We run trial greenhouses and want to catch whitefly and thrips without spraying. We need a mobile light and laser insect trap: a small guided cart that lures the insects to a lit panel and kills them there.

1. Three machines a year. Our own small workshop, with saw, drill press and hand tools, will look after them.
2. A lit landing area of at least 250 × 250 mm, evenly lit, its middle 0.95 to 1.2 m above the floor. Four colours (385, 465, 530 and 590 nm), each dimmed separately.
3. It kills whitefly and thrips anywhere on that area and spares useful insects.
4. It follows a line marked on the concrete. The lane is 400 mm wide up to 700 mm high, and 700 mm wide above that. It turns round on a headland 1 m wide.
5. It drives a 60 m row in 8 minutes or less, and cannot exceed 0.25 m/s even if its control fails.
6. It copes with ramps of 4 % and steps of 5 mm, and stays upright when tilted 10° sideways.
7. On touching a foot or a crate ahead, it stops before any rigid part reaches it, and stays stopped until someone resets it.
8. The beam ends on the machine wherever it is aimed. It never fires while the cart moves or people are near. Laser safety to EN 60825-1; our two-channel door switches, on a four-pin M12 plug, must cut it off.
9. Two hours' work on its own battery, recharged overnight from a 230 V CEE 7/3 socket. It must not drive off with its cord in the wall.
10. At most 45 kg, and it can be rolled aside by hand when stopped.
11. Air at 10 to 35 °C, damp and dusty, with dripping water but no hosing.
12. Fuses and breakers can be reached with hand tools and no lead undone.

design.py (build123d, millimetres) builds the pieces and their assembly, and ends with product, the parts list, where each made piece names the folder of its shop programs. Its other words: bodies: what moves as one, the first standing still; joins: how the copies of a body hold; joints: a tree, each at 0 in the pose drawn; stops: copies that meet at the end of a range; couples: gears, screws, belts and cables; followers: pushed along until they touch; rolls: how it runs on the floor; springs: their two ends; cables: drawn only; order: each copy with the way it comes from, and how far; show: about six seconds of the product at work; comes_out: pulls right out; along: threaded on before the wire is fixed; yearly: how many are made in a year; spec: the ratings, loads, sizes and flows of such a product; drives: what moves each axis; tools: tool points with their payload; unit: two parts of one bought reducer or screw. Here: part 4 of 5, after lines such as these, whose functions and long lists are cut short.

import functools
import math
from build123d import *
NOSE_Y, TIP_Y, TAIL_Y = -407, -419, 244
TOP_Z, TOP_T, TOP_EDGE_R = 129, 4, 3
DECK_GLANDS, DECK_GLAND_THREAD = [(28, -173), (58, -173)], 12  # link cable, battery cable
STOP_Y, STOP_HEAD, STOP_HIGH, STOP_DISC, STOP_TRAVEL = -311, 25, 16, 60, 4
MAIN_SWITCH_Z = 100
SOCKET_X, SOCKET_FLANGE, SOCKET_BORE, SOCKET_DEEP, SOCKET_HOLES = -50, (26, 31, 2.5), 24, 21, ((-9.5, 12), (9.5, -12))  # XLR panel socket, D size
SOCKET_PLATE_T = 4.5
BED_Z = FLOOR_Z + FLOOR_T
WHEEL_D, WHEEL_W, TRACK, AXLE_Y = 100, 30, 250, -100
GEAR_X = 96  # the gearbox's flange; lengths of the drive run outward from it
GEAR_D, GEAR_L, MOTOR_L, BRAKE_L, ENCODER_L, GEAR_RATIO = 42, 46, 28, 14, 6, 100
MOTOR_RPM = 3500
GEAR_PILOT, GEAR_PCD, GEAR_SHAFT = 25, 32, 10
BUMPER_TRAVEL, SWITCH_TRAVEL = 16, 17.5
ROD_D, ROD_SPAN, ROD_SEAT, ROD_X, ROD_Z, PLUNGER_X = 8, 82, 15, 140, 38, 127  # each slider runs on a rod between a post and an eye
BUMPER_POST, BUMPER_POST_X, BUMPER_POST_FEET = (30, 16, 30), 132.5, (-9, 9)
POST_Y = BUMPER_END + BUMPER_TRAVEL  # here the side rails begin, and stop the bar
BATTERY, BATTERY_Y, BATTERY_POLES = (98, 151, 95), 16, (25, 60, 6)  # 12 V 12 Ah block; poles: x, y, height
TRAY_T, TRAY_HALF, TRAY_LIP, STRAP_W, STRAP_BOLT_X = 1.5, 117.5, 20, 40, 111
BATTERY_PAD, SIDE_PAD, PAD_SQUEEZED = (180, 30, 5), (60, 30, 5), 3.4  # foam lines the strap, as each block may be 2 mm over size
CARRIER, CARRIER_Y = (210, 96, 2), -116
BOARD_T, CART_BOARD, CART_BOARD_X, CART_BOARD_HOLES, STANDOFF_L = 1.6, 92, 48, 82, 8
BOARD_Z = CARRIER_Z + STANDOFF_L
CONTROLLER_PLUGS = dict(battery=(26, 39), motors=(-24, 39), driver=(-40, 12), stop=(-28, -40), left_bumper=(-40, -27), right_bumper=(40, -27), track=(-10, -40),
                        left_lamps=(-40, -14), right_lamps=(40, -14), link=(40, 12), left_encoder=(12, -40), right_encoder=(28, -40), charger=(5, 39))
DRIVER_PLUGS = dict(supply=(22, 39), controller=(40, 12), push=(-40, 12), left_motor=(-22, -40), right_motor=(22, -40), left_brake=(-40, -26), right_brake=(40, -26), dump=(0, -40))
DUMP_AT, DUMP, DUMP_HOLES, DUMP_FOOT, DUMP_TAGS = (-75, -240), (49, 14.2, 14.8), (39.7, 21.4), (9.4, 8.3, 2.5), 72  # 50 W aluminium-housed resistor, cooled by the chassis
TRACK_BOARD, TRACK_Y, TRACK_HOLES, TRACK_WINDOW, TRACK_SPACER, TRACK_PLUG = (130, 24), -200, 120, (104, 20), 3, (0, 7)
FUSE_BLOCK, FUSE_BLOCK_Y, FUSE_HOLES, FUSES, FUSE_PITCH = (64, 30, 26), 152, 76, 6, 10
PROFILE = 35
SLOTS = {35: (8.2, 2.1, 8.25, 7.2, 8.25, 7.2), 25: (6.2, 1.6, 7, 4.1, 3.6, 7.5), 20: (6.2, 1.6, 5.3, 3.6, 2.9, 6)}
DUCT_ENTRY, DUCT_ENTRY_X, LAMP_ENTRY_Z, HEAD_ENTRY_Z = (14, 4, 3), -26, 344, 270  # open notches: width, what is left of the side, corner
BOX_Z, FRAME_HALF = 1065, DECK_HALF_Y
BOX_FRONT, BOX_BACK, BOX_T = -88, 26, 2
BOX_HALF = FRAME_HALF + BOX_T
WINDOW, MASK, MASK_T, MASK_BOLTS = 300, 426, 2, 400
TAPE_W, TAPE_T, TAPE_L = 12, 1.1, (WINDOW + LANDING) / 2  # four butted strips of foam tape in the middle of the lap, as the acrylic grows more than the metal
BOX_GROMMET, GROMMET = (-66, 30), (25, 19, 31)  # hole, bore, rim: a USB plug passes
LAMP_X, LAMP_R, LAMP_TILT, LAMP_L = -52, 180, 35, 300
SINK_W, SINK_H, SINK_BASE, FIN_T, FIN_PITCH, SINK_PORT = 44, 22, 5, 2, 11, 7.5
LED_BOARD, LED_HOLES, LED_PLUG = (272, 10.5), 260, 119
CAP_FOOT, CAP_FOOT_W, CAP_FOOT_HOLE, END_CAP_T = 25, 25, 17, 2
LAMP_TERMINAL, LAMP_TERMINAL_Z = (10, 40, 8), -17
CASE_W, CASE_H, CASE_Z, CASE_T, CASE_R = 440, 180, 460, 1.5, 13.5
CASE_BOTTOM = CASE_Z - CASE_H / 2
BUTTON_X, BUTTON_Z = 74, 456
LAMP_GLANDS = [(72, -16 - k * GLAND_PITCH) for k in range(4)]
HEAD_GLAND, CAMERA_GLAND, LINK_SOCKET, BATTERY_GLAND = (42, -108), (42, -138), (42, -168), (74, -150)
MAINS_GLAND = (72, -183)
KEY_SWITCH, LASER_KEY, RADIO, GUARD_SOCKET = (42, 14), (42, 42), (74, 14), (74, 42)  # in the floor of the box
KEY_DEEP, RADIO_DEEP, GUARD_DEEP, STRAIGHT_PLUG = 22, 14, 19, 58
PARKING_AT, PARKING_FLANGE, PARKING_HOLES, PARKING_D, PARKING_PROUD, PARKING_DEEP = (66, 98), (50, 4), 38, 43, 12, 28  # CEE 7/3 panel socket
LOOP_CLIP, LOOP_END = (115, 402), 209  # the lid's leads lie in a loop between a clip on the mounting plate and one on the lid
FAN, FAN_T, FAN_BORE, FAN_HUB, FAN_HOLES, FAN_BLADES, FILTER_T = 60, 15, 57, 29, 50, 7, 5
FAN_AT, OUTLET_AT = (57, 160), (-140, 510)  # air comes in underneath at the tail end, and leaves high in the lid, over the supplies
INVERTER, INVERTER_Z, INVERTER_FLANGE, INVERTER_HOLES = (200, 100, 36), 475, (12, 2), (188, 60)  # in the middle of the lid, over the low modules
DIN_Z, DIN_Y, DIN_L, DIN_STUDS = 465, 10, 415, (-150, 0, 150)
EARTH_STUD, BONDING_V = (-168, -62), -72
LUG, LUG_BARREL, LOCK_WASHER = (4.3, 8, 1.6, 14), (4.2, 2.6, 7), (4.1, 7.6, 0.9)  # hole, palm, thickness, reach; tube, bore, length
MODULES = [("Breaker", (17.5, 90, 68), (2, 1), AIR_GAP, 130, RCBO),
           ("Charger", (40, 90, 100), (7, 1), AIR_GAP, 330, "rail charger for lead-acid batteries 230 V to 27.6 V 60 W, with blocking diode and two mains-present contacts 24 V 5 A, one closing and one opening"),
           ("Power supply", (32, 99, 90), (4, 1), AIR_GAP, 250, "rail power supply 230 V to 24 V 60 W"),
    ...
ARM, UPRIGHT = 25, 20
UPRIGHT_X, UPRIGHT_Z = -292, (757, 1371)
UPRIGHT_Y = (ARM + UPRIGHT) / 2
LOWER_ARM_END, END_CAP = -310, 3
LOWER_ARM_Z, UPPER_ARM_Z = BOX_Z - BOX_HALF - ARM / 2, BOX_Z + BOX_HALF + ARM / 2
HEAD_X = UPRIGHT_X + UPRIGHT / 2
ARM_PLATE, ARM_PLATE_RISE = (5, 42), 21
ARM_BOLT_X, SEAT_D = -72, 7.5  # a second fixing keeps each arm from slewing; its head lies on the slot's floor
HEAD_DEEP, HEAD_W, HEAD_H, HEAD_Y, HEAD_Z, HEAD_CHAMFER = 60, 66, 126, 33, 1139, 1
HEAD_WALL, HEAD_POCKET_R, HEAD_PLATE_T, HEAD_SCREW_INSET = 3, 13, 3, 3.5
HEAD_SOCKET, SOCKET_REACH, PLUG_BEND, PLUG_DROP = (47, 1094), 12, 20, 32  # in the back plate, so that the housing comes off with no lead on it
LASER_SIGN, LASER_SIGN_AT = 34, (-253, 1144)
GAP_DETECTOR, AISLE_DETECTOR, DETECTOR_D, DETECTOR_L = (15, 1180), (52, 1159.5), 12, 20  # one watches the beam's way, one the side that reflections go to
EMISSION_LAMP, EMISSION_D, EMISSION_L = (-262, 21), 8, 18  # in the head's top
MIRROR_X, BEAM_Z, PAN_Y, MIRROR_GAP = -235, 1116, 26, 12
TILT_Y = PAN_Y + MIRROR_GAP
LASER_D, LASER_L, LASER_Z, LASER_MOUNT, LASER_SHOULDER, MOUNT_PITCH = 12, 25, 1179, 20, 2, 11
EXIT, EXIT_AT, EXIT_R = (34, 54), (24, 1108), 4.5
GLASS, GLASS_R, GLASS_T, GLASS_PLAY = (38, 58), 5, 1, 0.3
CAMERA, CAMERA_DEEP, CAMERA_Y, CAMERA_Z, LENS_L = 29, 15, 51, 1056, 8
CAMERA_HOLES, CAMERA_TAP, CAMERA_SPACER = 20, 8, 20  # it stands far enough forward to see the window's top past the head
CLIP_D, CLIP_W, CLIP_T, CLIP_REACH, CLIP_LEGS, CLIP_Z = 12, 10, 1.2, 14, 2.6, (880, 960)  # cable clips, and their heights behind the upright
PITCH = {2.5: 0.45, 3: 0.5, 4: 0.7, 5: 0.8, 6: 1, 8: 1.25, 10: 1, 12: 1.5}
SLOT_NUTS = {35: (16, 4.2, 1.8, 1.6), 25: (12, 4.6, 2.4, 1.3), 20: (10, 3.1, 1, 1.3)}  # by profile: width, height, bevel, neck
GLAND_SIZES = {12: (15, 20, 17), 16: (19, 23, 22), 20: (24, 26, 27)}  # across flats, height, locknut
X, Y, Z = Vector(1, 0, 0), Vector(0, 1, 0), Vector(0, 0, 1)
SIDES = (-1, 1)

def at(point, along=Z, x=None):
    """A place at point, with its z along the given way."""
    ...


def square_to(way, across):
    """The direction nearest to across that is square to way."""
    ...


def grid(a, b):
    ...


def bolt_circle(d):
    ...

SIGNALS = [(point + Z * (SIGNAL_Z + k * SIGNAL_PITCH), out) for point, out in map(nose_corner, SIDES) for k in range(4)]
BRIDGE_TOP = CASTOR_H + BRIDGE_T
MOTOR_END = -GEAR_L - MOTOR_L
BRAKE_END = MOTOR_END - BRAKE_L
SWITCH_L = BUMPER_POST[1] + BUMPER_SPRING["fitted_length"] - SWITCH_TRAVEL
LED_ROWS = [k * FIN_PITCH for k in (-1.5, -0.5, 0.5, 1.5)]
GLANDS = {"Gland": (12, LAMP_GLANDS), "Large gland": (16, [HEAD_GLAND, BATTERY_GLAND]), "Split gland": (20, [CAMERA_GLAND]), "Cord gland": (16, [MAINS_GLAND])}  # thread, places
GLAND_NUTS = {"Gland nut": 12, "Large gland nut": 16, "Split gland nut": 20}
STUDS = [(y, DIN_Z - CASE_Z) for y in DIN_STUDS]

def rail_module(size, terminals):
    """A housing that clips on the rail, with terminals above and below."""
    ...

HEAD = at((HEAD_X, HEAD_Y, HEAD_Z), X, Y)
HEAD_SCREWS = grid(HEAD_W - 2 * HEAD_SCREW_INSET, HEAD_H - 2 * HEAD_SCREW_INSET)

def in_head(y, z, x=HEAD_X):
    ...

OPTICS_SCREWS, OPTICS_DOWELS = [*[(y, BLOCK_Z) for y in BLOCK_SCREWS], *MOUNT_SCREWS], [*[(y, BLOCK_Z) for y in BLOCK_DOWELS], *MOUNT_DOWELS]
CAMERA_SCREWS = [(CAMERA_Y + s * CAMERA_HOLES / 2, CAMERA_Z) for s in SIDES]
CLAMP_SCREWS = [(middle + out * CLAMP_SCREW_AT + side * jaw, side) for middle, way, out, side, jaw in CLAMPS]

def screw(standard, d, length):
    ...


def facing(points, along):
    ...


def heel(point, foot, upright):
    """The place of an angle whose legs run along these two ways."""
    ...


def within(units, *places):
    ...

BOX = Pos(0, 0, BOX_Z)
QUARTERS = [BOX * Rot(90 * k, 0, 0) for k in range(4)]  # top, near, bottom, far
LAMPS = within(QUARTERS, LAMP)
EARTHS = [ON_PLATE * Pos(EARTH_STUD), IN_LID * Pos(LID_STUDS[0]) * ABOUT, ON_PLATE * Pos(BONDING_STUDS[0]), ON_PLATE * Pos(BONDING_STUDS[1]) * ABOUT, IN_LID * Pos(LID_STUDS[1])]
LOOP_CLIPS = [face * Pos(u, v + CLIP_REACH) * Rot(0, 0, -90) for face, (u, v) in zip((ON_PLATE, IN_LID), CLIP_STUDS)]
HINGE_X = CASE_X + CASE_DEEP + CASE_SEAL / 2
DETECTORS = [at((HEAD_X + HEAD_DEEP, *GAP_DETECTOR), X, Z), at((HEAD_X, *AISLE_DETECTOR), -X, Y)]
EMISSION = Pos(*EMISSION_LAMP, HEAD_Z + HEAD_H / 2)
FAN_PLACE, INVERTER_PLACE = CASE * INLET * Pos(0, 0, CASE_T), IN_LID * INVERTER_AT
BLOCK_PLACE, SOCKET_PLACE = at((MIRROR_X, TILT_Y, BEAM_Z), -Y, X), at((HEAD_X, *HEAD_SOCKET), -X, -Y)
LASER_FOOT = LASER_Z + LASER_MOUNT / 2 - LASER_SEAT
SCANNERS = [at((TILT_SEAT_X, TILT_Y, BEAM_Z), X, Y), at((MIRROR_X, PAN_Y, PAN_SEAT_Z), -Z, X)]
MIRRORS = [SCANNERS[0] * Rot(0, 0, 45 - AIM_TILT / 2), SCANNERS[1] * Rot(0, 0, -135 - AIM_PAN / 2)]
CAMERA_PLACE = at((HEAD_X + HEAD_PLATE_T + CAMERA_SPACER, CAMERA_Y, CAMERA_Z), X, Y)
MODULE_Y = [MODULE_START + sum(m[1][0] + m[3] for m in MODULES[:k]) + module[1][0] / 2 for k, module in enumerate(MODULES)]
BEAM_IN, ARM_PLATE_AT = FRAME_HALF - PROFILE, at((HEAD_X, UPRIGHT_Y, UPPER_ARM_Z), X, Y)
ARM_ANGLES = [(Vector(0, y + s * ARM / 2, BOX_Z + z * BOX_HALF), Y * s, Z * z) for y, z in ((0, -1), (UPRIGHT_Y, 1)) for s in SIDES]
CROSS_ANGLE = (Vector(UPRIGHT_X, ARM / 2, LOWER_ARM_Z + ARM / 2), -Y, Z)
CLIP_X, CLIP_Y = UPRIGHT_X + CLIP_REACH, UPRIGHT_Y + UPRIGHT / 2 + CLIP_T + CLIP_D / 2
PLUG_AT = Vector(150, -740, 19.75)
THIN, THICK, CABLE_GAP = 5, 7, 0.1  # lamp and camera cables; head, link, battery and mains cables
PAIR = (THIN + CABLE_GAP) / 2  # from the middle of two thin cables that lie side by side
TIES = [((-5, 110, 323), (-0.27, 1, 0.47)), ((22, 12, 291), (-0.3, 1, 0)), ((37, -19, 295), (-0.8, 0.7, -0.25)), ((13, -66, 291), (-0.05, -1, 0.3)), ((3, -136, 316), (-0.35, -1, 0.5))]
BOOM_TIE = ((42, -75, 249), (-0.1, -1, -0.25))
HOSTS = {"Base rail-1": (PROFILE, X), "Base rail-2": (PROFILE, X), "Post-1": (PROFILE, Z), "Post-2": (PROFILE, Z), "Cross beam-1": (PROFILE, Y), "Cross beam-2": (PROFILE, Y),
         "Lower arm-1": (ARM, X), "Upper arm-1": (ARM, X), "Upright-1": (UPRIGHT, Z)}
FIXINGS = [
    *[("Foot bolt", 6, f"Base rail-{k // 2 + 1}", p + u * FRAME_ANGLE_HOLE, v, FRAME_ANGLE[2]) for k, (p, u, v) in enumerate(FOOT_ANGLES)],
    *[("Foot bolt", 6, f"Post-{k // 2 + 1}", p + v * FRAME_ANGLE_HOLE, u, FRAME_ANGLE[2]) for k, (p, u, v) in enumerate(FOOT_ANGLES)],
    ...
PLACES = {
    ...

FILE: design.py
    "End cap screw": within(LAMPS, *[at((s * (LAMP_L / 2 + END_CAP_T), k * FIN_PITCH, -SINK_PORT), X * s) for s in SIDES for k in SIDES]),
    **{name: within(LAMPS, Pos(0, y, 0)) for name, y in zip(("UV board", "Blue board", "Green board", "Amber board"), LED_ROWS)},
    "LED board screw": within(LAMPS, *[Pos(s * LED_HOLES / 2, y, BOARD_T) for s in SIDES for y in LED_ROWS]),
    "Lamp terminal": within(LAMPS, Pos(LAMP_L / 2 + END_CAP_T, 0, LAMP_TERMINAL_Z)),
    "Light box wall": [BOX],
    "Clinch nut": facing([(BOX_FRONT + BOX_T, y, BOX_Z + z) for y, z in grid(MASK_BOLTS, MASK_BOLTS)], X),
    "Back wall": [at((PROFILE / 2, 0, BOX_Z), X)],
    "Mask": [at((BOX_FRONT, 0, BOX_Z), -X)],
    "Window tape": within(QUARTERS, at((BOX_FRONT, TAPE_W / 2, TAPE_L / 2), X)),
    "Landing sheet": [at((BOX_FRONT + TAPE_T, 0, BOX_Z), X)],
    "Mask washer": facing([(BOX_FRONT - MASK_T, y, BOX_Z + z) for y, z in grid(MASK_BOLTS, MASK_BOLTS)], -X),
    "Mask screw": facing([(BOX_FRONT - MASK_T - 1.6, y, BOX_Z + z) for y, z in grid(MASK_BOLTS, MASK_BOLTS)], -X),
    "Lower arm": [at((LOWER_ARM_END, 0, LOWER_ARM_Z), X, Y)],
    "Upper arm": [ARM_PLATE_AT * Pos(0, 0, ARM_PLATE[0])],
    "Upright": [Pos(UPRIGHT_X, UPRIGHT_Y, UPRIGHT_Z[0])],
    "Arm plate": [ARM_PLATE_AT],
    "Arm end screw": [ARM_PLATE_AT * Rot(180, 0, 0)],
    "Boom angle": [heel(*corner) for corner in (*ARM_ANGLES, CROSS_ANGLE)],
    "Arm nut": [at((ARM_BOLT_X, y, BOX_Z + s * FRAME_HALF), -Z * s) for y, s in ((0, -1), (UPRIGHT_Y, 1))],
    "Arm bolt": [at((ARM_BOLT_X, y, BOX_Z + s * (BOX_HALF + ARM - SLOTS[ARM][5])), Z * s) for y, s in ((0, -1), (UPRIGHT_Y, 1))],
    "Arm cap": [at((LOWER_ARM_END, 0, LOWER_ARM_Z), -X)],
    "Upright cap": [at((UPRIGHT_X, UPRIGHT_Y, z), Z * s) for z, s in zip(UPRIGHT_Z, SIDES)],
    **dict.fromkeys(("Head plate", "Head housing"), [HEAD]),
    "Head gasket": [HEAD * Pos(0, 0, HEAD_PLATE_T)],
    "Housing screw": [HEAD * at((u, v, 0), -Z) for u, v in HEAD_SCREWS],
    "Head socket": [SOCKET_PLACE],
    "Head socket nut": [at((HEAD_X + HEAD_PLATE_T, *HEAD_SOCKET), X)],
    "Head plug": [SOCKET_PLACE],
    "Presence detector": DETECTORS,
    "Detector nut": [place * at((0, 0, -t), -Z) for place, t in zip(DETECTORS, (HEAD_WALL, HEAD_PLATE_T))],
    "Emission lamp": [EMISSION],
    "Emission lamp nut": [EMISSION * at((0, 0, -HEAD_WALL), -Z)],
    "Scanner block": [BLOCK_PLACE],
    "Clamp screw": [BLOCK_PLACE * at(head, side) for head, side in CLAMP_SCREWS],
    "Dowel": facing([(HEAD_X + 0.5, *p) for p in OPTICS_DOWELS], X),
    "Optics screw": facing([(HEAD_X, *p) for p in OPTICS_SCREWS], -X),
    **dict.fromkeys(("Scanner stator", "Scanner sleeve"), SCANNERS),
    "Scanner rotor": MIRRORS,
    "Tilt mirror": MIRRORS[:1],
    "Pan mirror": MIRRORS[1:],
    "Laser mount": [Pos(MIRROR_X, TILT_Y, LASER_Z)],
    "Laser": [Pos(MIRROR_X, TILT_Y, LASER_FOOT)],
    "Set screw": [at((MIRROR_X, TILT_Y + LASER_D / 2 + 5, LASER_Z), Y)],
    "Exit window": [HEAD * Pos(*in_head(*EXIT_AT)[:2], HEAD_DEEP - GLASS_T - 0.1)],
    "Laser sign": [at((LASER_SIGN_AT[0], HEAD_Y - HEAD_W / 2, LASER_SIGN_AT[1]), -Y, X)],
    "Camera spacer": facing([(HEAD_X + HEAD_PLATE_T, *p) for p in CAMERA_SCREWS], X),
    "Cable clip": [at((CLIP_X, UPRIGHT_Y + UPRIGHT / 2, z), Y, -X) for z in CLIP_Z],
    "Camera": [CAMERA_PLACE],
    "Camera lens": [CAMERA_PLACE * Pos(0, 0, CAMERA_DEEP)],
    "Camera screw": facing([(HEAD_X, *p) for p in CAMERA_SCREWS], -X),
}
NUTS_IN = {host: [] for host in HOSTS}
for screw_name, thread, host, point, out, grip in FIXINGS:
    size, run = HOSTS[host]
    nut_name = {PROFILE: f"Slot nut M{thread}", ARM: "Arm slot nut", UPRIGHT: "Upright slot nut"}[size]
    PLACES.setdefault(screw_name, []).append(at(point + out * grip, out))
    PLACES.setdefault(nut_name, []).append(at(point - out * SLOTS[size][1], out, run))
    NUTS_IN[host].append(f"{nut_name}-{len(PLACES[nut_name])}")

SCREWS = {
    "Side rail screw": ("ISO7380", 4, 12), "Bracket screw": ("ISO7380", 5, 10), "Bridge screw": ("ISO7380", 5, 16), "Fork screw": ("ISO7380", 5, 12), "Bumper post screw": ("ISO7380", 4, 10),
    "Bumper eye screw": ("ISO7380", 4, 10), "Rod screw": ("ISO4026", 4, 6), "Front pillar screw": ("ISO7380", 8, 16), "Stub screw": ("ISO7380", 4, 16), "Cap screw": ("ISO7380", 4, 12),
    "Front castor screw": ("ISO7380", 6, 12), "Rear castor screw": ("ISO7380", 6, 16), "Stop screw": ("ISO7380", 4, 8), "Slider screw": ("ISO10642", 3, 12), "Brace screw": ("ISO10642", 3, 8),
    "Socket screw": ("ISO7380", 3, 10), "Fuse block screw": ("ISO4762", 4, 8), "Carrier screw": ("ISO7380", 3, 8), "Board screw": ("ISO7380", 3, 6), "Sensor screw": ("ISO7380", 3, 8), "Strip screw": ("ISO7380", 4, 12),
    "Nose deck screw": ("ISO7380", 4, 6), "Deck screw": ("ISO4762", 4, 18), "Rail bolt": ("ISO4762", 8, 50), "Foot bolt": ("ISO4017", 6, 10), "Beam bolt": ("ISO4017", 6, 10),
    "Duct screw": ("ISO7380", 4, 8), "Lid screw": ("ISO7380", 6, 12), "Lamp screw": ("ISO7380", 4, 8), "Back wall screw": ("ISO7380", 4, 8), "Side screw": ("ISO7380", 4, 8),
    "End cap screw": ("ISO7380", 3, 8), "LED board screw": ("ISO7380", 2.5, 6), "Mask screw": ("ISO7380", 6, 12), "Arm foot screw": ("ISO7380", 4, 10), "Arm screw": ("ISO7380", 4, 8),
    "Cross angle screw": ("ISO7380", 4, 8), "Cross bolt": ("ISO4762", 4, 22), "Arm bolt": ("ISO4762", 4, 22), "Arm plate screw": ("ISO7380", 4, 10), "Arm end screw": ("ISO10642", 5, 16), "Head fixing screw": ("ISO7380", 4, 8),
    "Housing screw": ("ISO7380", 3, 10), "Optics screw": ("ISO10642", 3, 10), "Camera screw": ("ISO10642", 3, 30), "Clip screw": ("ISO7380", 4, 8), "Set screw": ("ISO4026", 3, 5),
    "Clamp screw": ("ISO10642", 3, 16), "Hatch screw": ("ISO7380", 4, 12), "Deck strip screw": ("ISO10642", 5, 16), "Fan screw": ("ISO7380", 4, 30), "Filter screw": ("ISO7380", 4, 12),
    "Resistor screw": ("ISO7380", 3, 6), "Hinge screw": ("ISO10642", 4, 10), "Bobbin screw": ("ISO7380", 6, 12), "Parking screw": ("ISO7380", 4, 10),
}


def placed(name, piece=None):
    """All copies of a piece; a screw is found by its name."""
    piece = piece or screw(*SCREWS[name])
    return [place * piece for place in PLACES[name]]


def module(name):
    return placed(name, rail_module(*next(m[1:3] for m in MODULES if m[0] == name)))


# ======== Cables. From 3 mm on they are sheathed, with two cores or more; the 3.5 mm leads between battery, fuses and main switch have one.
GREY, RED, BLACK, GREEN = "#9aa0a6 plastic", "red plastic", "black plastic", "green plastic"


def run(d, finish, *corners):
    """A cable on the frame along straight stretches, with a round bend at each corner."""
    points = [Vector(p) for p in corners]
    ways = [(b - a).normalized() for a, b in zip(points, points[1:])]
    through = [(points[0], ways[0])]
    for p, a, b in zip(points[1:], ways, ways[1:]):
        reach = 3.2 * d * math.tan(math.radians(a.get_angle(b)) / 2)
        through += [(p - a * reach, a), (p + b * reach, b)]
    return cable(d, finish, *through, (points[-1], ways[-1]))


def cable(d, finish, *through):
    """A cable on the frame through points, each with its direction."""
    return {"d": d, "finish": finish, "through": [["frame", [round(v, 2) for v in Vector(p)], [round(v, 3) for v in Vector(way).normalized()]] for p, way in through]}


def leads(d, apart, *corners):
    """A red and a black lead, side by side."""
    return [run(d, finish, *[Vector(p) + apart * (s * d / 2) for p in corners]) for s, finish in zip(SIDES, (RED, BLACK))]


def then(first, second):
    return {**first, "through": first["through"] + second["through"]}


LOOM_Z, RISER_Y = 119, -182  # the cart's cables run under its top, and rise in front of the boards
LOW_LOOM_Z, MID_LANE = 112, sum(x for x, y in DECK_GLANDS) / 2  # under the deck glands, and between their cables


def to_plug(board, name, z=LOOM_Z):
    """The last two corners of a cable that comes down on a board's plug."""
    x, y = (CONTROLLER_PLUGS if board > 0 else DRIVER_PLUGS)[name]
    return (board * CART_BOARD_X + x, CARRIER_Y + y, z), (board * CART_BOARD_X + x, CARRIER_Y + y, BOARD_Z + BOARD_T)


def from_drive(d, side, s, radius, board, name, lane=None):
    x, (over, plug) = side * (GEAR_X + s), to_plug(board, name, LOW_LOOM_Z)
    return run(d, "black rubber", (x, AXLE_Y - radius, WHEEL_D / 2), (x, RISER_Y, WHEEL_D / 2), (lane or over[0], RISER_Y, LOW_LOOM_Z), over, plug)


def pole(battery, side):
    """Where a flag terminal leaves a battery's tab."""
    return Vector(battery * (BATTERY[0] / 2 + 0.1) + side * BATTERY_POLES[0], BATTERY_Y + BATTERY_POLES[1], BED_Z + TRAY_T + BATTERY[2] + BATTERY_POLES[2] - 2)


def raised(point, z):
    x, y, _ = point
    return x, y, z


def arch(d, finish, a, b, z):
    return run(d, finish, a, raised(a, z), raised(b, z), b)


def terminal(name, x, top=True, copy=0, aside=0):
    y, high = [(y, m[1][1]) for y, m in zip(MODULE_Y, MODULES) if m[0] == name][copy]
    return x, y + aside, DIN_Z + (high / 2 if top else -high / 2)


def to_gland(d, finish, start, gland, *via):
    """From a module's lower terminal along the box's floor, and down through a gland."""
    z, out = CASE_BOTTOM + 27, (*gland, CASE_BOTTOM - next(GLAND_SIZES[m][1] for m, places in GLANDS.values() if gland in places))
    return run(d, finish, start, raised(start, z), *[(*p, z) for p in via], (*gland, z), out)


FUSE_Z, SWITCH_BACK = BRIDGE_TOP + FUSE_BLOCK[2] - 10, TAIL_Y - 26
HATCH_Z = 125  # over the battery strap and under the hatch cover


def to_fuses(x, z):
    """The last corners of a cable that comes along at height z, and into the fuse block's front."""
    front = FUSE_BLOCK_Y - FUSE_BLOCK[1] / 2
    return (x, front - 24, z), (x, front - 24, FUSE_Z), (x, front, FUSE_Z)


def from_fuses(d, finish, x, end):
    """From the fuse block's back to the tail wall."""
    return run(d, finish, (x, FUSE_BLOCK_Y + FUSE_BLOCK[1] / 2, FUSE_Z), (x, 180, FUSE_Z), (end[0], end[1] - 14, end[2]), end)


CART_CABLES = [
    run(3.5, RED, pole(-1, 1), pole(1, -1)),
    *[run(3.5, finish, pole(s, s), pole(s, s) + Y * 30, *to_fuses(s * 22, 0)[1:]) for s, finish in zip(SIDES, (BLACK, RED))],
    *[from_fuses(3.5, RED, x, (x, SWITCH_BACK, MAIN_SWITCH_Z)) for x in (-5, 0, 5)],
    from_fuses(5, BLACK, -20, (SOCKET_X, TAIL_Y - SOCKET_DEEP, MAIN_SWITCH_Z)),
    run(2, GREY, (SOCKET_X - 5, TAIL_Y - SOCKET_DEEP, MAIN_SWITCH_Z), (SOCKET_X - 5, 120, MAIN_SWITCH_Z), (SOCKET_X - 5, 105, HATCH_Z), raised(to_plug(1, "charger")[1], HATCH_Z), to_plug(1, "charger")[1]),
    run(4, BLACK, to_plug(1, "battery")[1], raised(to_plug(1, "battery")[1], HATCH_Z), (8, 30, HATCH_Z), *to_fuses(8, HATCH_Z)),
    run(3, BLACK, to_plug(-1, "push")[1], raised(to_plug(-1, "push")[1], HATCH_Z), (-12, 30, HATCH_Z), *to_fuses(-12, HATCH_Z)),
    run(4, BLACK, *to_plug(1, "motors")[::-1], *to_plug(-1, "supply")),
    *[run(1.6, BLACK, *[Vector(p) + X * (2 * s) for p in to_plug(-1, "dump", LOW_LOOM_Z)[::-1]], *[(DUMP_AT[0] + s * (DUMP_TAGS / 2 - 2), DUMP_AT[1], z) for z in (LOW_LOOM_Z, BED_Z + DUMP[2] / 2 + 1.5)]) for s in SIDES],
    arch(2.4, GREY, to_plug(1, "driver")[1], to_plug(-1, "controller")[1], LOOM_Z - 8),
    *[from_drive(4, s, -GEAR_L - MOTOR_L / 2, GEAR_D / 2, -1, f"{hand}_motor") for s, hand in zip(SIDES, ("left", "right"))],
    *[from_drive(3, s, MOTOR_END - BRAKE_L / 2, 19.5, -1, f"{hand}_brake") for s, hand in zip(SIDES, ("left", "right"))],
    *[from_drive(3, s, BRAKE_END - ENCODER_L / 2, 15, 1, f"{hand}_encoder", lane) for s, hand, lane in zip(SIDES, ("left", "right"), (MID_LANE, None))],
    run(3, BLACK, (0, STOP_Y + 7.5, TOP_Z - 22), (0, -280, TOP_Z - 22), (10, -220, LOW_LOOM_Z), *to_plug(1, "stop", LOW_LOOM_Z)),
    *[run(3, BLACK, (s * PLUNGER_X, POST_Y + BUMPER_POST[1] + 4, ROD_Z + 6), (s * PLUNGER_X, POST_Y + BUMPER_POST[1] + 4, LOOM_Z), *to_plug(1, f"{hand}_bumper")) for s, hand in zip(SIDES, ("left", "right"))],
    run(3, GREY, (TRACK_PLUG[0], TRACK_Y - TRACK_PLUG[1], BED_Z + TRACK_SPACER + BOARD_T), (TRACK_PLUG[0], TRACK_Y - TRACK_PLUG[1], LOW_LOOM_Z), (MID_LANE, TRACK_Y, LOW_LOOM_Z),
        *to_plug(1, "track", LOW_LOOM_Z)),
    *[run(3, BLACK, point - out * 14, point - out * 30, (math.copysign(60, point.X), -215, LOOM_Z), *to_plug(1, "right_lamps" if point.X > 0 else "left_lamps")) for point, out in SIGNALS],
]


def link_cable(start, deck_gland, *rest):
    """From the control box down behind the near post, through a gland in the cart's top, and up again from a loop."""
    return then(then(start, cable(THICK, GREY, ((*deck_gland, 230), -Z))), run(THICK, GREY, (*deck_gland, 170), (*deck_gland, LOOP_Z), *rest))


LOOP_Z, SIDE_LANE = 68, 78

BACK_LANE, FRONT_LANE, LAMP_LANE = 40, 86, 52  # along the box's floor: either side of the parking socket, and under the dimmers
LINK_CABLES = [
    link_cable(cable(THICK, GREY, ((*LINK_SOCKET, CASE_BOTTOM - STRAIGHT_PLUG), -Z)), DECK_GLANDS[0], (-20, -190, LOOP_Z), (-20, -190, LOOM_Z), (10, -135, LOOM_Z), *to_plug(1, "link")),
    link_cable(then(to_gland(THICK, GREY, terminal("Fuse module", BATTERY_GLAND[0], False), BATTERY_GLAND, (FRONT_LANE, 10), (FRONT_LANE, -112)), cable(THICK, GREY, ((*BATTERY_GLAND, CASE_BOTTOM - 35), -Z))),
               DECK_GLANDS[1], (SIDE_LANE, -217, LOOP_Z), (SIDE_LANE, -217, LOOM_Z), (SIDE_LANE, -130, LOOM_Z), (40, -70, HATCH_Z), (-2, 20, HATCH_Z),
               (-2, 100, HATCH_Z), (-2, 116, FUSE_Z), (-2, FUSE_BLOCK_Y - FUSE_BLOCK[1] / 2, FUSE_Z)),
    then(cable(THICK, "#e8622c plastic", (terminal("Breaker", MAINS_GLAND[0], False), -Z), *[((*MAINS_GLAND, CASE_BOTTOM + z), -Z) for z in (8, -23)]),
         cable(THICK, "", ((82, -186, 310), (0.4, -0.1, -1)), ((143, -205, 215), (0.8, -0.3, -1)), ((225, -262, 100), (0.4, -0.6, -1)), ((238, -350, 15), (-0.35, -0.8, -0.35)), ((178, -474, THICK / 2), (-0.4, -1, 0)),
               ((148, -600, THICK / 2), -Y), (PLUG_AT + Y * 53, -Y))),
]


def in_pair(side, *stations, across=Z, other=THIN):
    """Stations of one of two cables that are tied side by side."""
    return [(Vector(p) + square_to(way, across) * (side * (other + CABLE_GAP) / 2), way) for p, way in stations]


def lamp_cable(k, hang, end, lane, *rest):
    """From a dimmer through its gland, along the hanging loop, up a duct, and on to a lamp."""
    z = LAMP_ENTRY_Z - SIDES[k % 2] * PAIR
    inside = run(THIN, GREY, (DUCT_ENTRY_X, end * (BEAM_IN - 3), z), (DUCT_ENTRY_X, end * lane, z), *rest)
    return then(then(to_gland(THIN, GREY, terminal("Dimmer", LAMP_LANE, False, 3 - k), LAMP_GLANDS[k]), cable(THIN, GREY, *hang)), inside)


def lamp_end(k, lead=0):
    return (LAMPS[k] * Pos(LAMP_L / 2 + END_CAP_T + LAMP_TERMINAL[0] + lead, 0, LAMP_TERMINAL_Z)).position


LANES, UP_X, UP_Y = (198.5, 203.6, 209.7, 215.8), -25, 178  # in the ducts, and beside the posts in the light box
FAR_LOOP = [TIES[2], TIES[1], ((10, 59, 298), (-0.27, 1, 0.35)), TIES[0]]
NEAR_LOOP = [((47, -21, 285), (-0.7, 0.7, -0.2)), ((32, -14, 282), -X), ((13, -34, 284), (0, -1, 0.15)), *TIES[3:]]
TO_LED_BOARD = [(LAMP_L / 2 + 7, LAMP_TERMINAL_Z + LAMP_TERMINAL[2] / 2), (LAMP_L / 2 + 7, 8), (LED_PLUG, 8), (LED_PLUG, BOARD_T)]
LAMP_CABLES = [
    lamp_cable(0, [((61, -23, 313), (-0.7, -0.3, -0.7)), *in_pair(1, *FAR_LOOP)], 1, LANES[0], (DUCT_ENTRY_X, LANES[0], 858), (UP_X, UP_Y, 895), (UP_X, UP_Y, 1215), lamp_end(0, 24), lamp_end(0)),
    lamp_cable(1, [((61, -38, 309), (-0.7, 0.25, -0.7)), *in_pair(-1, *FAR_LOOP)], 1, LANES[1], (DUCT_ENTRY_X, LANES[1], 856), lamp_end(3, 12), lamp_end(3)),
    lamp_cable(2, [((65, -54, 311), (-0.35, 0.6, -0.7)), *in_pair(1, *NEAR_LOOP)], -1, LANES[0], (DUCT_ENTRY_X, -LANES[0], 858), (UP_X, -UP_Y, 895), (UP_X, -UP_Y, lamp_end(1, 36).Z), lamp_end(1, 36), lamp_end(1)),
    lamp_cable(3, [((65, -70, 306), (-0.3, 0.7, -0.65)), *in_pair(-1, *NEAR_LOOP)], -1, LANES[1], (DUCT_ENTRY_X, -LANES[1], lamp_end(2).Z), lamp_end(2, 12), lamp_end(2)),
    *[lead for lamp in LAMPS for y in LED_ROWS for lead in leads(1.2, lamp.y_axis.direction, *[(lamp * Pos(x, y, z)).position for x, z in TO_LED_BOARD])],
]


def boom_cable(side, module_name, gland, under, arm_z, leaves_z, end):
    """From a module through the near duct and the light box, behind the lower arm, and up through the clips on the upright. The thick one lies on side 1."""
    (d, other, lane), (x, y) = (THICK, THIN, -LANES[2]) if side > 0 else (THIN, THICK, -LANES[3]), BOX_GROMMET
    off = side * (other + CABLE_GAP) / 2
    x, z, up = x - off, HEAD_ENTRY_Z + off, (CLIP_X - off, CLIP_Y)
    loop = [*in_pair(side, ((42, -78, 312), (0, 1, -0.6)), ((42, -47, 275), -Z), BOOM_TIE, across=X, other=other), *in_pair(side, ((5, -138, 253), (-0.7, -1, 0.3)), other=other)]
    way = run(d, GREY, (DUCT_ENTRY_X, 3 - BEAM_IN, z), (DUCT_ENTRY_X, lane, z), (DUCT_ENTRY_X, lane, under), (x, -180, under), (x, y, under), (x, y, arm_z), (*up, arm_z), (*up, leaves_z), end - Z * 10, end)
    return then(then(to_gland(d, GREY, terminal(module_name, BACK_LANE, False), gland), cable(d, GREY, *loop)), way)


PINS = Vector(HEAD_X + HEAD_PLATE_T + SOCKET_REACH, *HEAD_SOCKET)
HEAD_CABLES = [
    boom_cable(1, "Scanner driver", HEAD_GLAND, 862, 817, 1012, Vector(HEAD_X - PLUG_BEND, HEAD_SOCKET[0], HEAD_SOCKET[1] - PLUG_DROP)),
    boom_cable(-1, "Computer", CAMERA_GLAND, 858, 824, 985, (CAMERA_PLACE * Pos(8, -CAMERA / 2, 4)).position),
    *leads(1.6, (X + Z).normalized(), PINS, PINS + X * 11, (PINS.X + 11, TILT_Y - 3, PINS.Z), (PINS.X - 1, TILT_Y, PINS.Z), (PINS.X - 1, TILT_Y, BEAM_Z - 7)),
    *leads(1.6, (X + Y).normalized(), PINS, PINS + X * 11, (PINS.X + 11, 58, 1102), (PINS.X + 11, 58, 1159), (MIRROR_X - 16, PAN_Y, 1159), (MIRROR_X - 7, PAN_Y, 1159)),
    *leads(1.4, X, PINS, PINS + X * 16, (PINS.X + 16, 58, 1102), (MIRROR_X, 57, 1180), (MIRROR_X, 54, LASER_FOOT + LASER_L - 3), (MIRROR_X, TILT_Y + LASER_D / 2, LASER_FOOT + LASER_L - 3)),
    run(2, GREY, PINS, PINS + X * 14, (PINS.X + 14, 59, 1106), (PINS.X + 14, 59, AISLE_DETECTOR[1] - 9), (PINS.X + 14, *AISLE_DETECTOR), (HEAD_X + DETECTOR_L, *AISLE_DETECTOR)),
    *[run(2, GREY, PINS, PINS + X * 8, (PINS.X + 8, 6.5, PINS.Z + 6), (PINS.X + 8, 6.5, 1156), *end) for end in (
        [(DETECTORS[0] * Pos(0, 0, -DETECTOR_L - lead)).position for lead in (9, 0)], [(EMISSION * Pos(0, 0, -EMISSION_L - lead)).position for lead in (9, 0)])],
]

WIRE_Z, UNDER_Z, EARTH_Z, BONDING_Z = DIN_Z + 64, LOOP_CLIP[1], CASE_Z + EARTH_STUD[1], CASE_Z + BONDING_V
LIVE, NEUTRAL = "brown plastic", "blue plastic"
# Mains cores (1 mm2) keep to the top of the first five modules, and what leaves these at 24 V goes underneath: from, to, how far out
MAINS_WIRES = [(("Breaker", 0), ("Charger", 0), 36), (("Breaker", 0), ("Changeover relay", 0), 46), (("Breaker", 1), ("Changeover relay", 0), 56), (("Changeover relay", 0), ("Power supply", 0), 66)]
LOW_WIRES = [("Power supply", "Dimmer", 60), ("Charger", "Changeover relay", 66), ("Laser driver", "Scanner driver", 57)]
RAIL_WIRES = [("Fuse module", "Computer", 48), ("Fuse module", "Safety relay", 42), ("Safety relay", "Scanner driver", 66), ("Laser relay", "Laser driver", 48),
              ("Computer", "Scanner driver", 72), ("Computer", "Laser driver", 60)]


def inside(place, deep):
    """The terminals of a part in the box's floor."""
    return *place, CASE_BOTTOM + deep


def to_inverter(y, z):
    """The last two corners of a lead that rises to a plug in the inverter's lower side."""
    x = INVERTER_PLACE.position.X - INVERTER[2] / 2
    return [(x, y, z), (x, y, INVERTER_Z - INVERTER[1] / 2)]


def into_lug(k, lead):
    """The last two corners of an earth wire."""
    return [(EARTHS[k] * Pos(LUG[3] - 2 + way, 0, LUG_BARREL[0] / 2)).position for way in (lead, 0)]


def with_lid(lead):
    """What lies beyond the hinges swings with the lid."""
    return {**lead, "through": [["lid" if point[0] > HINGE_X else body, point, way] for body, point, way in lead["through"]]}


def lid_lead(d, finish, out, z, on_plate, on_lid):
    """Through both clips and round the loop between them, which is 270 long where the open lid needs 250; out and z are its place in the bundle."""
    near, far = [(clip * Pos(0, 0, CLIP_T + CLIP_D / 2 - out)).position.X for clip in LOOP_CLIPS]
    before, end = LOOP_CLIP[0] - 2 * CLIP_W, LOOP_END + out
    return with_lid(run(d, finish, *on_plate, (near, before, z), (near, end, z), (far, end, z), (far, before, z), *on_lid))


def dropped(start, z):
    return [start, raised(start, z)]


KEY_TOP, LINK_TOP, BUTTON_BACK = inside(KEY_SWITCH, KEY_DEEP), inside(LINK_SOCKET, HEAD_PLATE_T + SOCKET_REACH), (BUTTON_X, 24 - CASE_W / 2, BUTTON_Z - 10)
PARKING_TOPS = [inside((PARKING_AT[0], PARKING_AT[1] + s * 10), PARKING_DEEP) for s in SIDES]
CASE_CABLES = [
    *[arch(2.5, finish, terminal(a, x + 3 * n, copy=i), terminal(b, x + 3 * n, copy=j), WIRE_Z) for (a, i), (b, j), x in MAINS_WIRES for n, finish in enumerate((LIVE, NEUTRAL))],
    *[arch(3, BLACK, terminal(a, x, False), terminal(b, x, False), UNDER_Z) for a, b, x in LOW_WIRES],
    *[arch(3, BLACK, terminal(a, x), terminal(b, x), WIRE_Z + 4 * (k % 4)) for k, (a, b, x) in enumerate(RAIL_WIRES)],
    arch(3, BLACK, terminal("Safety relay", 80), terminal("Laser relay", 98), WIRE_Z),
    run(4, BLACK, terminal("Charger", BATTERY_GLAND[0], False), inside(BATTERY_GLAND, 8)),  # two cores of the battery cable
    run(3, GREY, inside(RADIO, RADIO_DEEP), terminal("Dimmer", RADIO[0], False, 3)),
    *[arch(3, GREY, terminal("Dimmer", 60, copy=k), terminal("Dimmer", 70, copy=k + 1), WIRE_Z - 6) for k in range(3)],
    *[arch(2, finish, terminal("Dimmer", x + 6 * (k % 2), copy=k), terminal("Dimmer", x + 6 * (k % 2), copy=k + 1), WIRE_Z - 10) for k in range(3) for x, finish in ((34, RED), (37, BLACK))],
    *[arch(d, BLACK, LINK_TOP, terminal(name, BACK_LANE, False), z) for d, name, z in ((4, "Safety relay", UNDER_Z - 3), (3, "Computer", UNDER_Z), (2, "Laser driver", UNDER_Z + 4))],
    *[arch(2, RED, top, end, UNDER_Z + 3) for top, end in zip((*PARKING_TOPS, LINK_TOP), (terminal("Charger", 44, False), terminal("Safety relay", PARKING_AT[0], False), terminal("Charger", 44, False, aside=-5)))],
    *[arch(3, BLACK, KEY_TOP, terminal(name, 48, False), UNDER_Z) for name in ("Safety relay", "Charger")],
    *[arch(3, BLACK, start, terminal("Laser relay", x, False), UNDER_Z) for start, x in ((inside(LASER_KEY, KEY_DEEP), 56), (inside(GUARD_SOCKET, GUARD_DEEP), 76))],
    run(3.5, BLACK, *dropped(BUTTON_BACK, 432), *[(FRONT_LANE, y, UNDER_Z - 1) for y in (BUTTON_BACK[1], -160)], *dropped(terminal("Safety relay", FRONT_LANE, False), UNDER_Z - 1)[::-1]),
    *leads(1.2, X, (36, FAN_AT[1] - FAN / 2, CASE_BOTTOM + 14), *dropped(terminal("Fuse module", 36, False, aside=18), CASE_BOTTOM + 14)[::-1]),
    run(2.5, GREEN, *dropped(inside(MAINS_GLAND, 8), EARTH_Z), (58, -130, EARTH_Z), *into_lug(0, 26)),
    *[run(2.5, GREEN, *dropped(terminal(name, x, False), BONDING_Z), *into_lug(3, 20)) for name, x in (("Power supply", 52), ("Charger", 54))],
    # To the lid: the inverter's 230 V, its 24 V and its remote input, and the earth
    lid_lead(6, BLACK, 0, UNDER_Z + 2.8, [*dropped(terminal("Breaker", BACK_LANE, False, 1), EARTH_Z), (29, -40, EARTH_Z)], to_inverter(20, UNDER_Z + 2.8)),
    lid_lead(5, BLACK, 0, UNDER_Z - 3.2, dropped(terminal("Fuse module", 34, False, aside=10), UNDER_Z - 3.2), to_inverter(65, UNDER_Z - 3.2)),
    lid_lead(3, BLACK, -4.2, UNDER_Z, dropped(KEY_TOP, UNDER_Z), to_inverter(45, UNDER_Z)),
    lid_lead(2.5, GREEN, 4.2, UNDER_Z, into_lug(2, 10)[::-1], into_lug(1, 10)),
    with_lid(run(2.5, GREEN, *into_lug(4, 12)[::-1], *to_inverter(-55, BONDING_Z))),
]


# ======== Pieces
def made(name, material, finish, folder=None):
    return {name: {"folder": folder or name.lower().replace(" ", "_"), "material": material, "finish": finish}}


def bought(name, what, material, finish, grams, **more):
    return {name: {"bought": what, "material": material, "finish": finish, "grams": grams, **more}}


def threads(male, d, pitch, *spans):
    return [{"male": male, "d": d, "pitch": pitch, "from": list(a), "to": list(b)} for a, b in spans]


def on_axis(male, d, pitch, a, b):
    return threads(male, d, pitch, ((0, 0, a), (0, 0, b)))


SHEET, BAR, EXTRUDED, STAINLESS = "aluminium 5052-H32", "aluminium 6061-T6", "aluminium 6063-T6", "stainless steel 304"
SHELL_RED, CASE_GREY, SILVER, DARK = "#c8371c paint", "#858b90 paint", "aluminium", "#45464a paint"
GEAR_MOTOR = f"brushless motor 24 V 30 W {MOTOR_RPM} rpm with planetary gearbox 42 mm {GEAR_RATIO}:1, extended shaft, spring brake 0.2 N m and encoder"
CASTOR, SCANNER = "swivel castor, top plate 60 x 60, 50 x 20 rubber, 40 kg", "moving-magnet galvanometer servo motor 24 V, seat 12.68 mm, 25 degrees each way, with position detector, mirror and insulating sleeve"
E_STOP, LIMIT, LIT_BUTTON = "emergency stop button 16 mm, 25 mm head, twist release, 2 NC", f"long-stroke plunger limit switch M10 x 1, opens at 1 mm, {SWITCH_TRAVEL} mm travel, 2 NC with positive opening, 24 V 2 A", "lit push button 22 mm, red, 24 V"
FAN_UNIT, CONNECTOR = "axial fan 60 x 60 x 15, 24 V 1.7 W, 28 m3/h", "keyed circular connector M16, {} poles, 60 V 3 A, screened, IP67: {}"
LID_HINGE = "die-cast enclosure hinge 40 x 40, for M4, opens 180 degrees"
CAMERA_UNIT = "board camera 5 V USB, 13 MP, with M12 wide-angle lens, 120 x 100 degrees, and laser-blocking filter"
PIECES = {name: entry for group in [
    *[made(name, SHEET, SHELL_RED) for name in ("Shell top", "Side wall", "Nose wall", "Tail wall")],
    *[made(name, SHEET, SILVER) for name in ("Chassis", "Rear bridge", "Board carrier", "Name plate", "Left end cap", "Right end cap", "Mounting plate", "Hatch cover", "Deck end strip")],
    *[made(name, BAR, SILVER) for name in ("Side rail", "Drive bracket", "Wheel hub", "Bearing spacer", "Front pillar", "Rear pillar", "Rocker fork", "Castor rocker", "Bumper post", "Deck end bar", "Arm plate")],
    *[made(name, EXTRUDED, SILVER) for name in ("Deck side bar", "Base rail", "Post", "Cross beam", "Frame angle", "Boom angle", "Lower arm", "Upper arm", "Upright")],
    *[made(name, "stainless steel 303", "stainless steel") for name in ("Stub axle", "Drive cap", "Rocker pin", "Spring guide", "Bumper rod", "Lid post")],
    *[made(name, STAINLESS, "stainless steel") for name in ("Bumper bar", "Bumper brace", "Rocker spring", "Bumper spring")],
    *[made(name, "steel DC01", "zinc steel") for name in ("Battery tray", "Battery strap")],
    *[made(name, "acetal (POM)", "black plastic") for name in ("Rubbing strip", "Bumper slider", "Cord bobbin")],
    *[made(name, "PVC", "#dfe3e4 plastic") for name in ("Near duct", "Far duct", "Duct lid")],
    *[made(name, SHEET, CASE_GREY) for name in ("Case wall", "Case plate", "Lid wall", "Lid plate")],
    *[made(name, BAR, DARK) for name in ("Head housing", "Head plate")],
    *[made(name, BAR, "black anodised aluminium") for name in ("Scanner block", "Laser mount")],
    *[made(name, "FR4", "green plastic") for name in ("Controller board", "Driver board", "Track sensor board")],
    *[made(name, "FR4", "white plastic") for name in ("UV board", "Blue board", "Green board", "Amber board")],
    *[made(name, "PET", "#e6c81e plastic") for name in ("UV sign", "Laser sign")],
    made("Nose deck", SHEET, "#2b2c30 paint"), made("Deck panel", SHEET, "#98a3a3 paint"), made("Light box wall", SHEET, "#131315 paint"), made("Back wall", SHEET, "white paint"),
    made("Landing sheet", "acrylic", "#96f59b plastic"),
    made("Mask", SHEET, "#101214 paint"), made("Heat sink", EXTRUDED, "black anodised aluminium"), made("Head gasket", "rubber EPDM", "black rubber"),
    made("Bumper eye", BAR, "black anodised aluminium"), made("Sensor shroud", "foam", "black rubber"), made("Hatch gasket", "foam", "black rubber"), made("Rating label", "PET", "white plastic"),
    *[{name: {"bought": f"{standard} M{d}x{length}", "finish": "blackened steel" if name == "Deck strip screw" else "stainless steel"}} for name, (standard, d, length) in SCREWS.items()],
    *[{name: {"bought": what}} for name, what in (("Bridge nut", "ISO7040 M5"), ("Strap nut", "ISO7040 M5"), ("Castor nut", "ISO7040 M6"), ("Stud nut", "ISO4032 M4"), ("Pin clip", "DIN6799 6"),
                                                  ("Inner ring", "BEARING 6804"), ("Outer ring", "BEARING 6804"), ("Board standoff", "STANDOFF M3x8"), ("Stud", "STUD M4x8"), ("Earth stud", "STUD M4x12"), ("Clinch nut", "CLINCH M6"), ("Arm nut", "CLINCH M4"),
                                                  ("Strap stud", "STUD M5x15"), ("Post stud", "ROD M6x20"), ("Lid washer", "NYLON M6"), ("Dowel", "ISO2338 3x8"), ("Bracket dowel", "ISO2338 4x10"),
                                                  ("Pillar stud", "STUD M6x15"), ("Inverter stud", "STUD M4x10"), ("Inverter nut", "ISO4032 M4"), ("Vent nut", "ISO4032 M4"),
                                                  ("Case nut", "ISO7040 M6"), ("Hinge nut", "CLINCH M4"), ("Clip stud", "STUD M4x10"), ("Clip nut", "ISO4032 M4"), ("Parking nut", "ISO4032 M4"))],
    bought("Gearbox", GEAR_MOTOR, "steel", "steel", 310, threads=threads(False, 4, 0.7, *[((x, y, 0), (x, y, -8)) for x, y in bolt_circle(GEAR_PCD)])),
    bought("Gearbox shaft", GEAR_MOTOR, "steel C45", "steel", 125), bought("Gearbox seal", GEAR_MOTOR, "rubber", "black rubber", 4),
    bought("Motor stator", GEAR_MOTOR, "steel and copper", "black paint", 170), bought("Motor rotor", GEAR_MOTOR, "steel", "steel", 62),
    bought("Brake body", GEAR_MOTOR, "steel", "zinc steel", 85), bought("Brake disc", GEAR_MOTOR, "steel", "dark grey plastic", 8),
    bought("Encoder body", GEAR_MOTOR, "pbt", "black plastic", 8), bought("Encoder disc", GEAR_MOTOR, "steel", "steel", 2),
    bought("Tyre", "polyurethane tread ring 100 x 30, to bond on an 80 mm hub, 92 Shore A", "polyurethane", "#3a3a3a rubber", 105),
    bought("Circlip", "shaft circlip DIN 471 20 x 1.2, groove 19 x 1.3", "spring steel", "blackened steel", 1.3, flexible=True),
    bought("Key", "parallel key DIN6885 A 3 x 3 x 14, steel C45", "steel C45", "steel", 0.9),
    bought("Castor plate", CASTOR, "zinc steel", "zinc steel", 86), bought("Castor fork", CASTOR, "zinc steel", "zinc steel", 93), bought("Castor wheel", CASTOR, "rubber", "black rubber", 33),
    bought("Pivot bush", "flanged plain bush 8 x 10 x 10, flange 15, plastic", "pa6", "dark grey plastic", 0.6),
    bought("Stop washer", "large washer ISO 7093 M4, 12 x 1", STAINLESS, "stainless steel", 0.8), bought("Mask washer", "large washer ISO 7093 M6, 18 x 1.6", STAINLESS, "stainless steel", 2.8),
    bought("Camera spacer", "aluminium round spacer M3 x 20, plain, outside 6", "aluminium", "black anodised aluminium", 1.1),
    *[bought(name, "nylon P-clip 12 mm, 10 wide, M4, black", "pa6", "black plastic", 1, flexible=True) for name in ("Cable clip", "Loop clip")],
    bought("Hatch spacer", "aluminium round spacer M4 x 4, plain, outside 7", "aluminium", "aluminium", 0.3),
    bought("Dump resistor", "aluminium-housed wirewound resistor 22 ohm 50 W, holes 39.7 x 21.4", "aluminium", "gold anodised aluminium", 32),
    bought("Case leaf", LID_HINGE, "zinc alloy", "black paint", 36), bought("Lid leaf", LID_HINGE, "zinc alloy", "black paint", 30),
    bought("Parking socket", "parking socket for a CEE 7/7 plug, flange 50 x 50, without live contacts, with plug-present switch 24 V 5 A", "pa6", "grey plastic", 45),
    bought("Guard socket", "circular connector M12 A, 4 pins, panel, front mount, 24 V 4 A, for the laser's remote interlock", "brass", "nickel", 21, threads=on_axis(True, 16, 1.5, 0, -15) + on_axis(False, 12, 1, 4, -5)),
    bought("Guard plug", "bridging plug M12 A, 4 pins, two channels", "brass", "nickel", 12, threads=on_axis(True, 12, 1, 4, -4.5)),
    bought("Radio module", "Bluetooth to DALI radio module 24 V, panel mount M16 x 1.5, IP65", "pc", "light grey plastic", 14, threads=on_axis(True, 16, 1.5, 0, -10)),
    bought("Panel nut", "panel nut M16 x 1.5", "brass", "nickel", 2.8, threads=on_axis(False, 16, 1.5, 0, 3)),
    bought("Presence detector", "passive infrared presence detector M12 x 1, 24 V, 5 m, 110 degrees, output on while nobody is seen", "pbt", "white plastic", 5, threads=on_axis(True, DETECTOR_D, 1, 0, -DETECTOR_L)),
    bought("Detector nut", "panel nut M12 x 1", "brass", "nickel", 3.4, threads=on_axis(False, DETECTOR_D, 1, 0, 3)),
    bought("Emission lamp", "panel indicator lamp 8 mm, LED, 24 V DC, yellow, IP67", "pc", "#f0b414 plastic", 2, threads=on_axis(True, EMISSION_D, 0.75, 0, -EMISSION_L)),
    bought("Emission lamp nut", "panel nut M8 x 0.75", "brass", "nickel", 0.6, threads=on_axis(False, EMISSION_D, 0.75, 0, 2)),
    bought("Charging socket", "three-pole XLR panel socket, female, D size, 24 V 16 A, for a 4 A charger that inhibits driving by its third pin", "zinc alloy", "black paint", 25),
    bought("Socket plate", "fixing plate for a D-size socket, with two brass M3 nuts moulded in", "pa6", "black plastic", 3, threads=threads(False, 3, 0.5, *[((*p, 0), (*p, -SOCKET_PLATE_T)) for p in SOCKET_HOLES])),
    *[bought(name, f"self-adhesive EPDM foam tape 30 x 5, {size[0]} long", "EPDM foam", "black rubber", grams) for name, size, grams in (("Battery pad", BATTERY_PAD, 4), ("Side pad", SIDE_PAD, 1.3))],
    bought("Window tape", f"double-sided acrylic foam tape {TAPE_W} x {TAPE_T}, {TAPE_L:g} long, UV-resistant", "foam", "black rubber", 2.5),
    bought("Earth lug", "bare ring terminal 2.5 mm2, M4", "copper, tinned", "tin", 1.2), bought("Lock washer", "spring lock washer M4, DIN 127 B, 4.1 x 7.6 x 0.9", "spring steel", "zinc steel", 0.2),
    bought("Bumper switch", LIMIT, "brass", "nickel", 14, threads=on_axis(True, 10, 1, 0, -SWITCH_L)), bought("Switch plunger", LIMIT, STAINLESS, "stainless steel", 1.5),
    bought("Battery", "sealed lead-acid battery 12 V 12 Ah, 151 x 98 x 95", "abs", "#303236 plastic", 3700),
    bought("Fuse block", "six-way blade fuse block 32 V with negative bus, fuses 25, 15, 5, 5, 3 and 1 A", "pa6", "black plastic", 65),
    bought("Sensor spacer", "spacer sleeve M3 x 3, nylon", "pa6", "white plastic", 0.1),
    bought("Signal lamp", "push-fit indicator LED 6 mm, 24 V, black bezel", "pa6", "black plastic", 1),
    bought("Main switch", "rotary changeover battery switch 22 mm, run - off - push, 32 V 25 A", "pa6", "black plastic", 25, threads=on_axis(True, 22, 1.5, 0, -12)),
    *[bought(name, what, "brass", "nickel", 22, threads=on_axis(True, 16, 1, 0, -12))
      for name, what in (("Key switch", "two-pole key switch 16 mm, 24 V 2 A"), ("Laser key switch", "key switch 16 mm, off - on - start, key free at off only, 24 V 2 A"))],
    bought("Switch nut", "panel nut M22 x 1.5", "pa6", "grey plastic", 2, threads=on_axis(False, 22, 1.5, 0, 4)),
    bought("Small switch nut", "panel nut M16 x 1", "brass", "nickel", 2.4, threads=on_axis(False, 16, 1, 0, 3)),
    bought("Stop button body", E_STOP, "pa6", "black plastic", 14, threads=on_axis(True, 16, 1, 0, -14)), bought("Stop button head", E_STOP, "pa6", "red plastic", 5),
    bought("Stop disc", "yellow legend disc 60 mm for a 16 mm stop button", "pvc", "#e6b414 plastic", 2),
    bought("Button bezel", LIT_BUTTON, "brass", "chrome", 30, threads=on_axis(True, 22, 1.5, 0, -12)), bought("Button lens", LIT_BUTTON, "pc", "red plastic", 2),
    bought("Grommet", "rubber grommet for a 25 mm hole, 25 x 19, 2 mm panel", "rubber", "black rubber", 3, flexible=True),
    bought("Gland", "cable gland M12 x 1.5, cable 3.5 to 6.5 mm, nylon, IP68, light grey", "pa6", "light grey plastic", 4, threads=on_axis(True, 12, 1.5, 0, -8)),
    bought("Large gland", "cable gland M16 x 1.5, cable 4.5 to 10 mm, nylon, IP68, light grey", "pa6", "light grey plastic", 6.4, threads=on_axis(True, 16, 1.5, 0, -8)),
    bought("Deck gland", "cable gland M16 x 1.5 with long thread, cable 4.5 to 10 mm, nylon, IP68", "pa6", "light grey plastic", 6.8, threads=on_axis(True, 16, 1.5, 0, -DECK_GLAND_THREAD)),
    bought("Split gland", "cable gland M20 x 1.5 with a slit seal for a 5 mm cable with its plug on, nylon, IP67", "pa6", "light grey plastic", 10, threads=on_axis(True, 20, 1.5, 0, -8)),
    bought("Cord gland", "cable gland M16 x 1.5 with saddle clamp for strain relief, cord 6 to 8 mm, IP65", "brass", "nickel", 30, threads=on_axis(True, 16, 1.5, 0, -8)),
    *[bought(name, f"locknut M{m} x 1.5, nylon", "pa6", "light grey plastic", round(m / 12, 1), threads=on_axis(False, m, 1.5, 0, 5)) for name, m in {**GLAND_NUTS, "Deck gland nut": 16}.items()],
    *[bought(name, CONNECTOR.format(poles, "panel socket"), "zinc alloy", "nickel", 14, threads=on_axis(True, 16, 1, 0, -8) + on_axis(True, 16, 0.75, 2, 8)) for name, poles in (("Head socket", 19), ("Link socket", 12))],
    *[bought(name, CONNECTOR.format(*kind), "zinc alloy", "black paint", 32, threads=on_axis(False, 16, 0.75, 2.5, 8)) for name, *kind in (("Head plug", 19, "angled plug"), ("Link plug", 12, "straight plug"))],
    *[bought(name, "panel nut M16 x 1", "brass", "nickel", 2.4, threads=on_axis(False, 16, 1, 0, 3)) for name in ("Head socket nut", "Link socket nut")],
    bought("Fan frame", FAN_UNIT, "pbt", "black plastic", 25), bought("Fan rotor", FAN_UNIT, "pbt", "dark grey plastic", 16),
    bought("Air filter", "louvred fan guard 60 mm with filter mat, IP54", "abs", "grey plastic", 9),
    bought("Inverter", "sine inverter 24 V to 230 V 150 W, 200 x 100 x 36, with output fuse, earthed neutral and remote input", "aluminium", "aluminium", 650),
    bought("End stop", "snap-on end stop for a 35 mm top-hat rail, 6 wide", "pa6", "light grey plastic", 6),
    bought("Lid seal", "EPDM foam T-section edge seal, 1.2 m ring", "EPDM foam", "#6c7075 rubber", 16),
    bought("DIN rail", "top-hat rail EN 60715 35 x 7.5, cut to length", "galvanised steel", "zinc steel", 130),
    *[bought(name, what, "pc", "light grey plastic", grams) for name, *_, grams, what in MODULES],
    bought("Mains plug", "European mains plug CEE 7/7, 16 A, rewireable", "pvc", "#e8622c plastic", 42),
    *[bought(name, "black UV-proof cable tie, 2.5 wide, 80 N", "pa66", "black plastic", 0.3, flexible=True) for name in ("Cable tie", "Large cable tie")],
    bought("Lamp terminal", "eight-way spring terminal 24 V 2 A, self-adhesive base", "pa6", "orange plastic", 5),
    bought("Arm cap", "end cap for profile 25", "pa6", "black plastic", 2), bought("Upright cap", "end cap for profile 20", "pa6", "black plastic", 1.3),
    *[bought(name, f"slide-in T-slot nut with sprung ball for profile {size}, slot {SLOTS[size][0]:.0f}, M{m}, steel", "mild steel", "zinc steel", grams, threads=on_axis(False, m, PITCH[m], SLOT_NUTS[size][3], -SLOT_NUTS[size][1]))
      for name, size, m, grams in (("Slot nut M6", PROFILE, 6, 7), ("Slot nut M4", PROFILE, 4, 7.8), ("Arm slot nut", ARM, 4, 5.6), ("Upright slot nut", UPRIGHT, 4, 3.6))],
    bought("Scanner stator", SCANNER, "steel", "steel", 22), bought("Scanner rotor", SCANNER, "steel", "steel", 3), bought("Scanner sleeve", SCANNER, "pet", "white plastic", 0.7),
    bought("Tilt mirror", SCANNER, "glass", "chrome", 0.1), bought("Pan mirror", SCANNER, "glass", "chrome", 0.3),
    bought("Laser", "laser diode module 450 nm 3 W, 12 x 25, with lens for a 3 mm beam", "brass", "brass", 18),
    bought("Exit window", "coated glass window 38 x 58 x 1, corners ground to R5, 450 nm", "glass", "clear", 5),
    bought("Camera", CAMERA_UNIT, "aluminium", "black paint", 22, threads=threads(False, 3, 0.5, *[((s * CAMERA_HOLES / 2, 0, 0), (s * CAMERA_HOLES / 2, 0, CAMERA_TAP)) for s in SIDES]) + on_axis(False, 12, 0.5, CAMERA_DEEP, CAMERA_DEEP - 8)),
    bought("Camera lens", CAMERA_UNIT, "aluminium", "black paint", 6, threads=on_axis(True, 12, 0.5, 0, -6)),
] for name, entry in group.items()}


# ======== Order of assembly
def every(*names):
    return [f"{name}-{k + 1}" for name in names for k in range(len(PLACES[name]))]


def of_unit(k, units, *names):
    """The copies that belong to the k-th of several like units."""
    return [copy for name in names for copy in every(name)[k * len(PLACES[name]) // units:(k + 1) * len(PLACES[name]) // units]]


def put(copies, way=None, travel=40):
    step = {"put": [copies] if isinstance(copies, str) else copies}
    return step if way is None else {**step, "from": [round(v, 4) for v in way], "travel": travel}


def along_axis(copies, travel=25):
    """Steps that bring copies in along their own axes, one step for each direction."""
    ways = {}
    for copy in every(copies) if isinstance(copies, str) else copies:
        name, _, number = copy.rpartition("-")
        ways.setdefault(tuple(round(v, 4) + 0.0 for v in PLACES[name][int(number) - 1].z_axis.direction), []).append(copy)
    return [put(some, way, travel) for way, some in ways.items()]


def group(name, steps, way, travel):
    return [{"group": name, "steps": steps}, put("@" + name, way, travel)]


def with_nuts(host, length, way, travel, more=()):
    """A profile, with its slot nuts slid in from its end to their places, where their balls keep them."""
    return group(host[:-2].lower() + " " + host[-1], [put(host), put(NUTS_IN[host], HOSTS[host][1], length), *more], way, travel)


def drive_unit(k):
    out, mine = X * SIDES[k], functools.partial(of_unit, k, 2)
    inner, outer = mine("Inner ring"), mine("Outer ring")
    wheel = [put(mine("Wheel hub")), put(mine("Tyre"), out), put([inner[0], outer[0]], out), put(mine("Bearing spacer"), out), put([inner[1], outer[1]], out)]
    motor = mine("Gearbox", "Gearbox shaft", "Gearbox seal", "Motor stator", "Motor rotor", "Brake body", "Brake disc", "Encoder body", "Encoder disc")
    return group(f"drive {k + 1}", [put(mine("Drive bracket")), put(mine("Bracket dowel"), -Z, 15), put(motor, -out, 100), put(mine("Stub axle"), out, 60), *along_axis(mine("Stub screw"), 50), *group(f"wheel {k + 1}", wheel, out, 50),
                                    put(mine("Circlip"), out), *along_axis(mine("Key"), 5), put(mine("Drive cap"), out), *along_axis(mine("Cap screw"))], Z, 120)


def round_corner(copies, *moves):
    return {"put": copies, "path": [list(move) for move in moves]}


def castor(k, screws):
    """Its screws are brought in sideways, over the axle's nuts."""
    return [put(of_unit(k, 3, "Castor plate", "Castor fork", "Castor wheel"), -Z, 60), round_corner(screws[:2], -Z * 18, -X * 12, -Z * 60), round_corner(screws[2:], -Z * 18, X * 12, -Z * 60)]


def earth(k):
    return [step for copy in (f"Earth lug-{k + 1}", f"Lock washer-{k + 1}", f"Stud nut-{len(STUDS) + k + 1}") for step in along_axis([copy])]
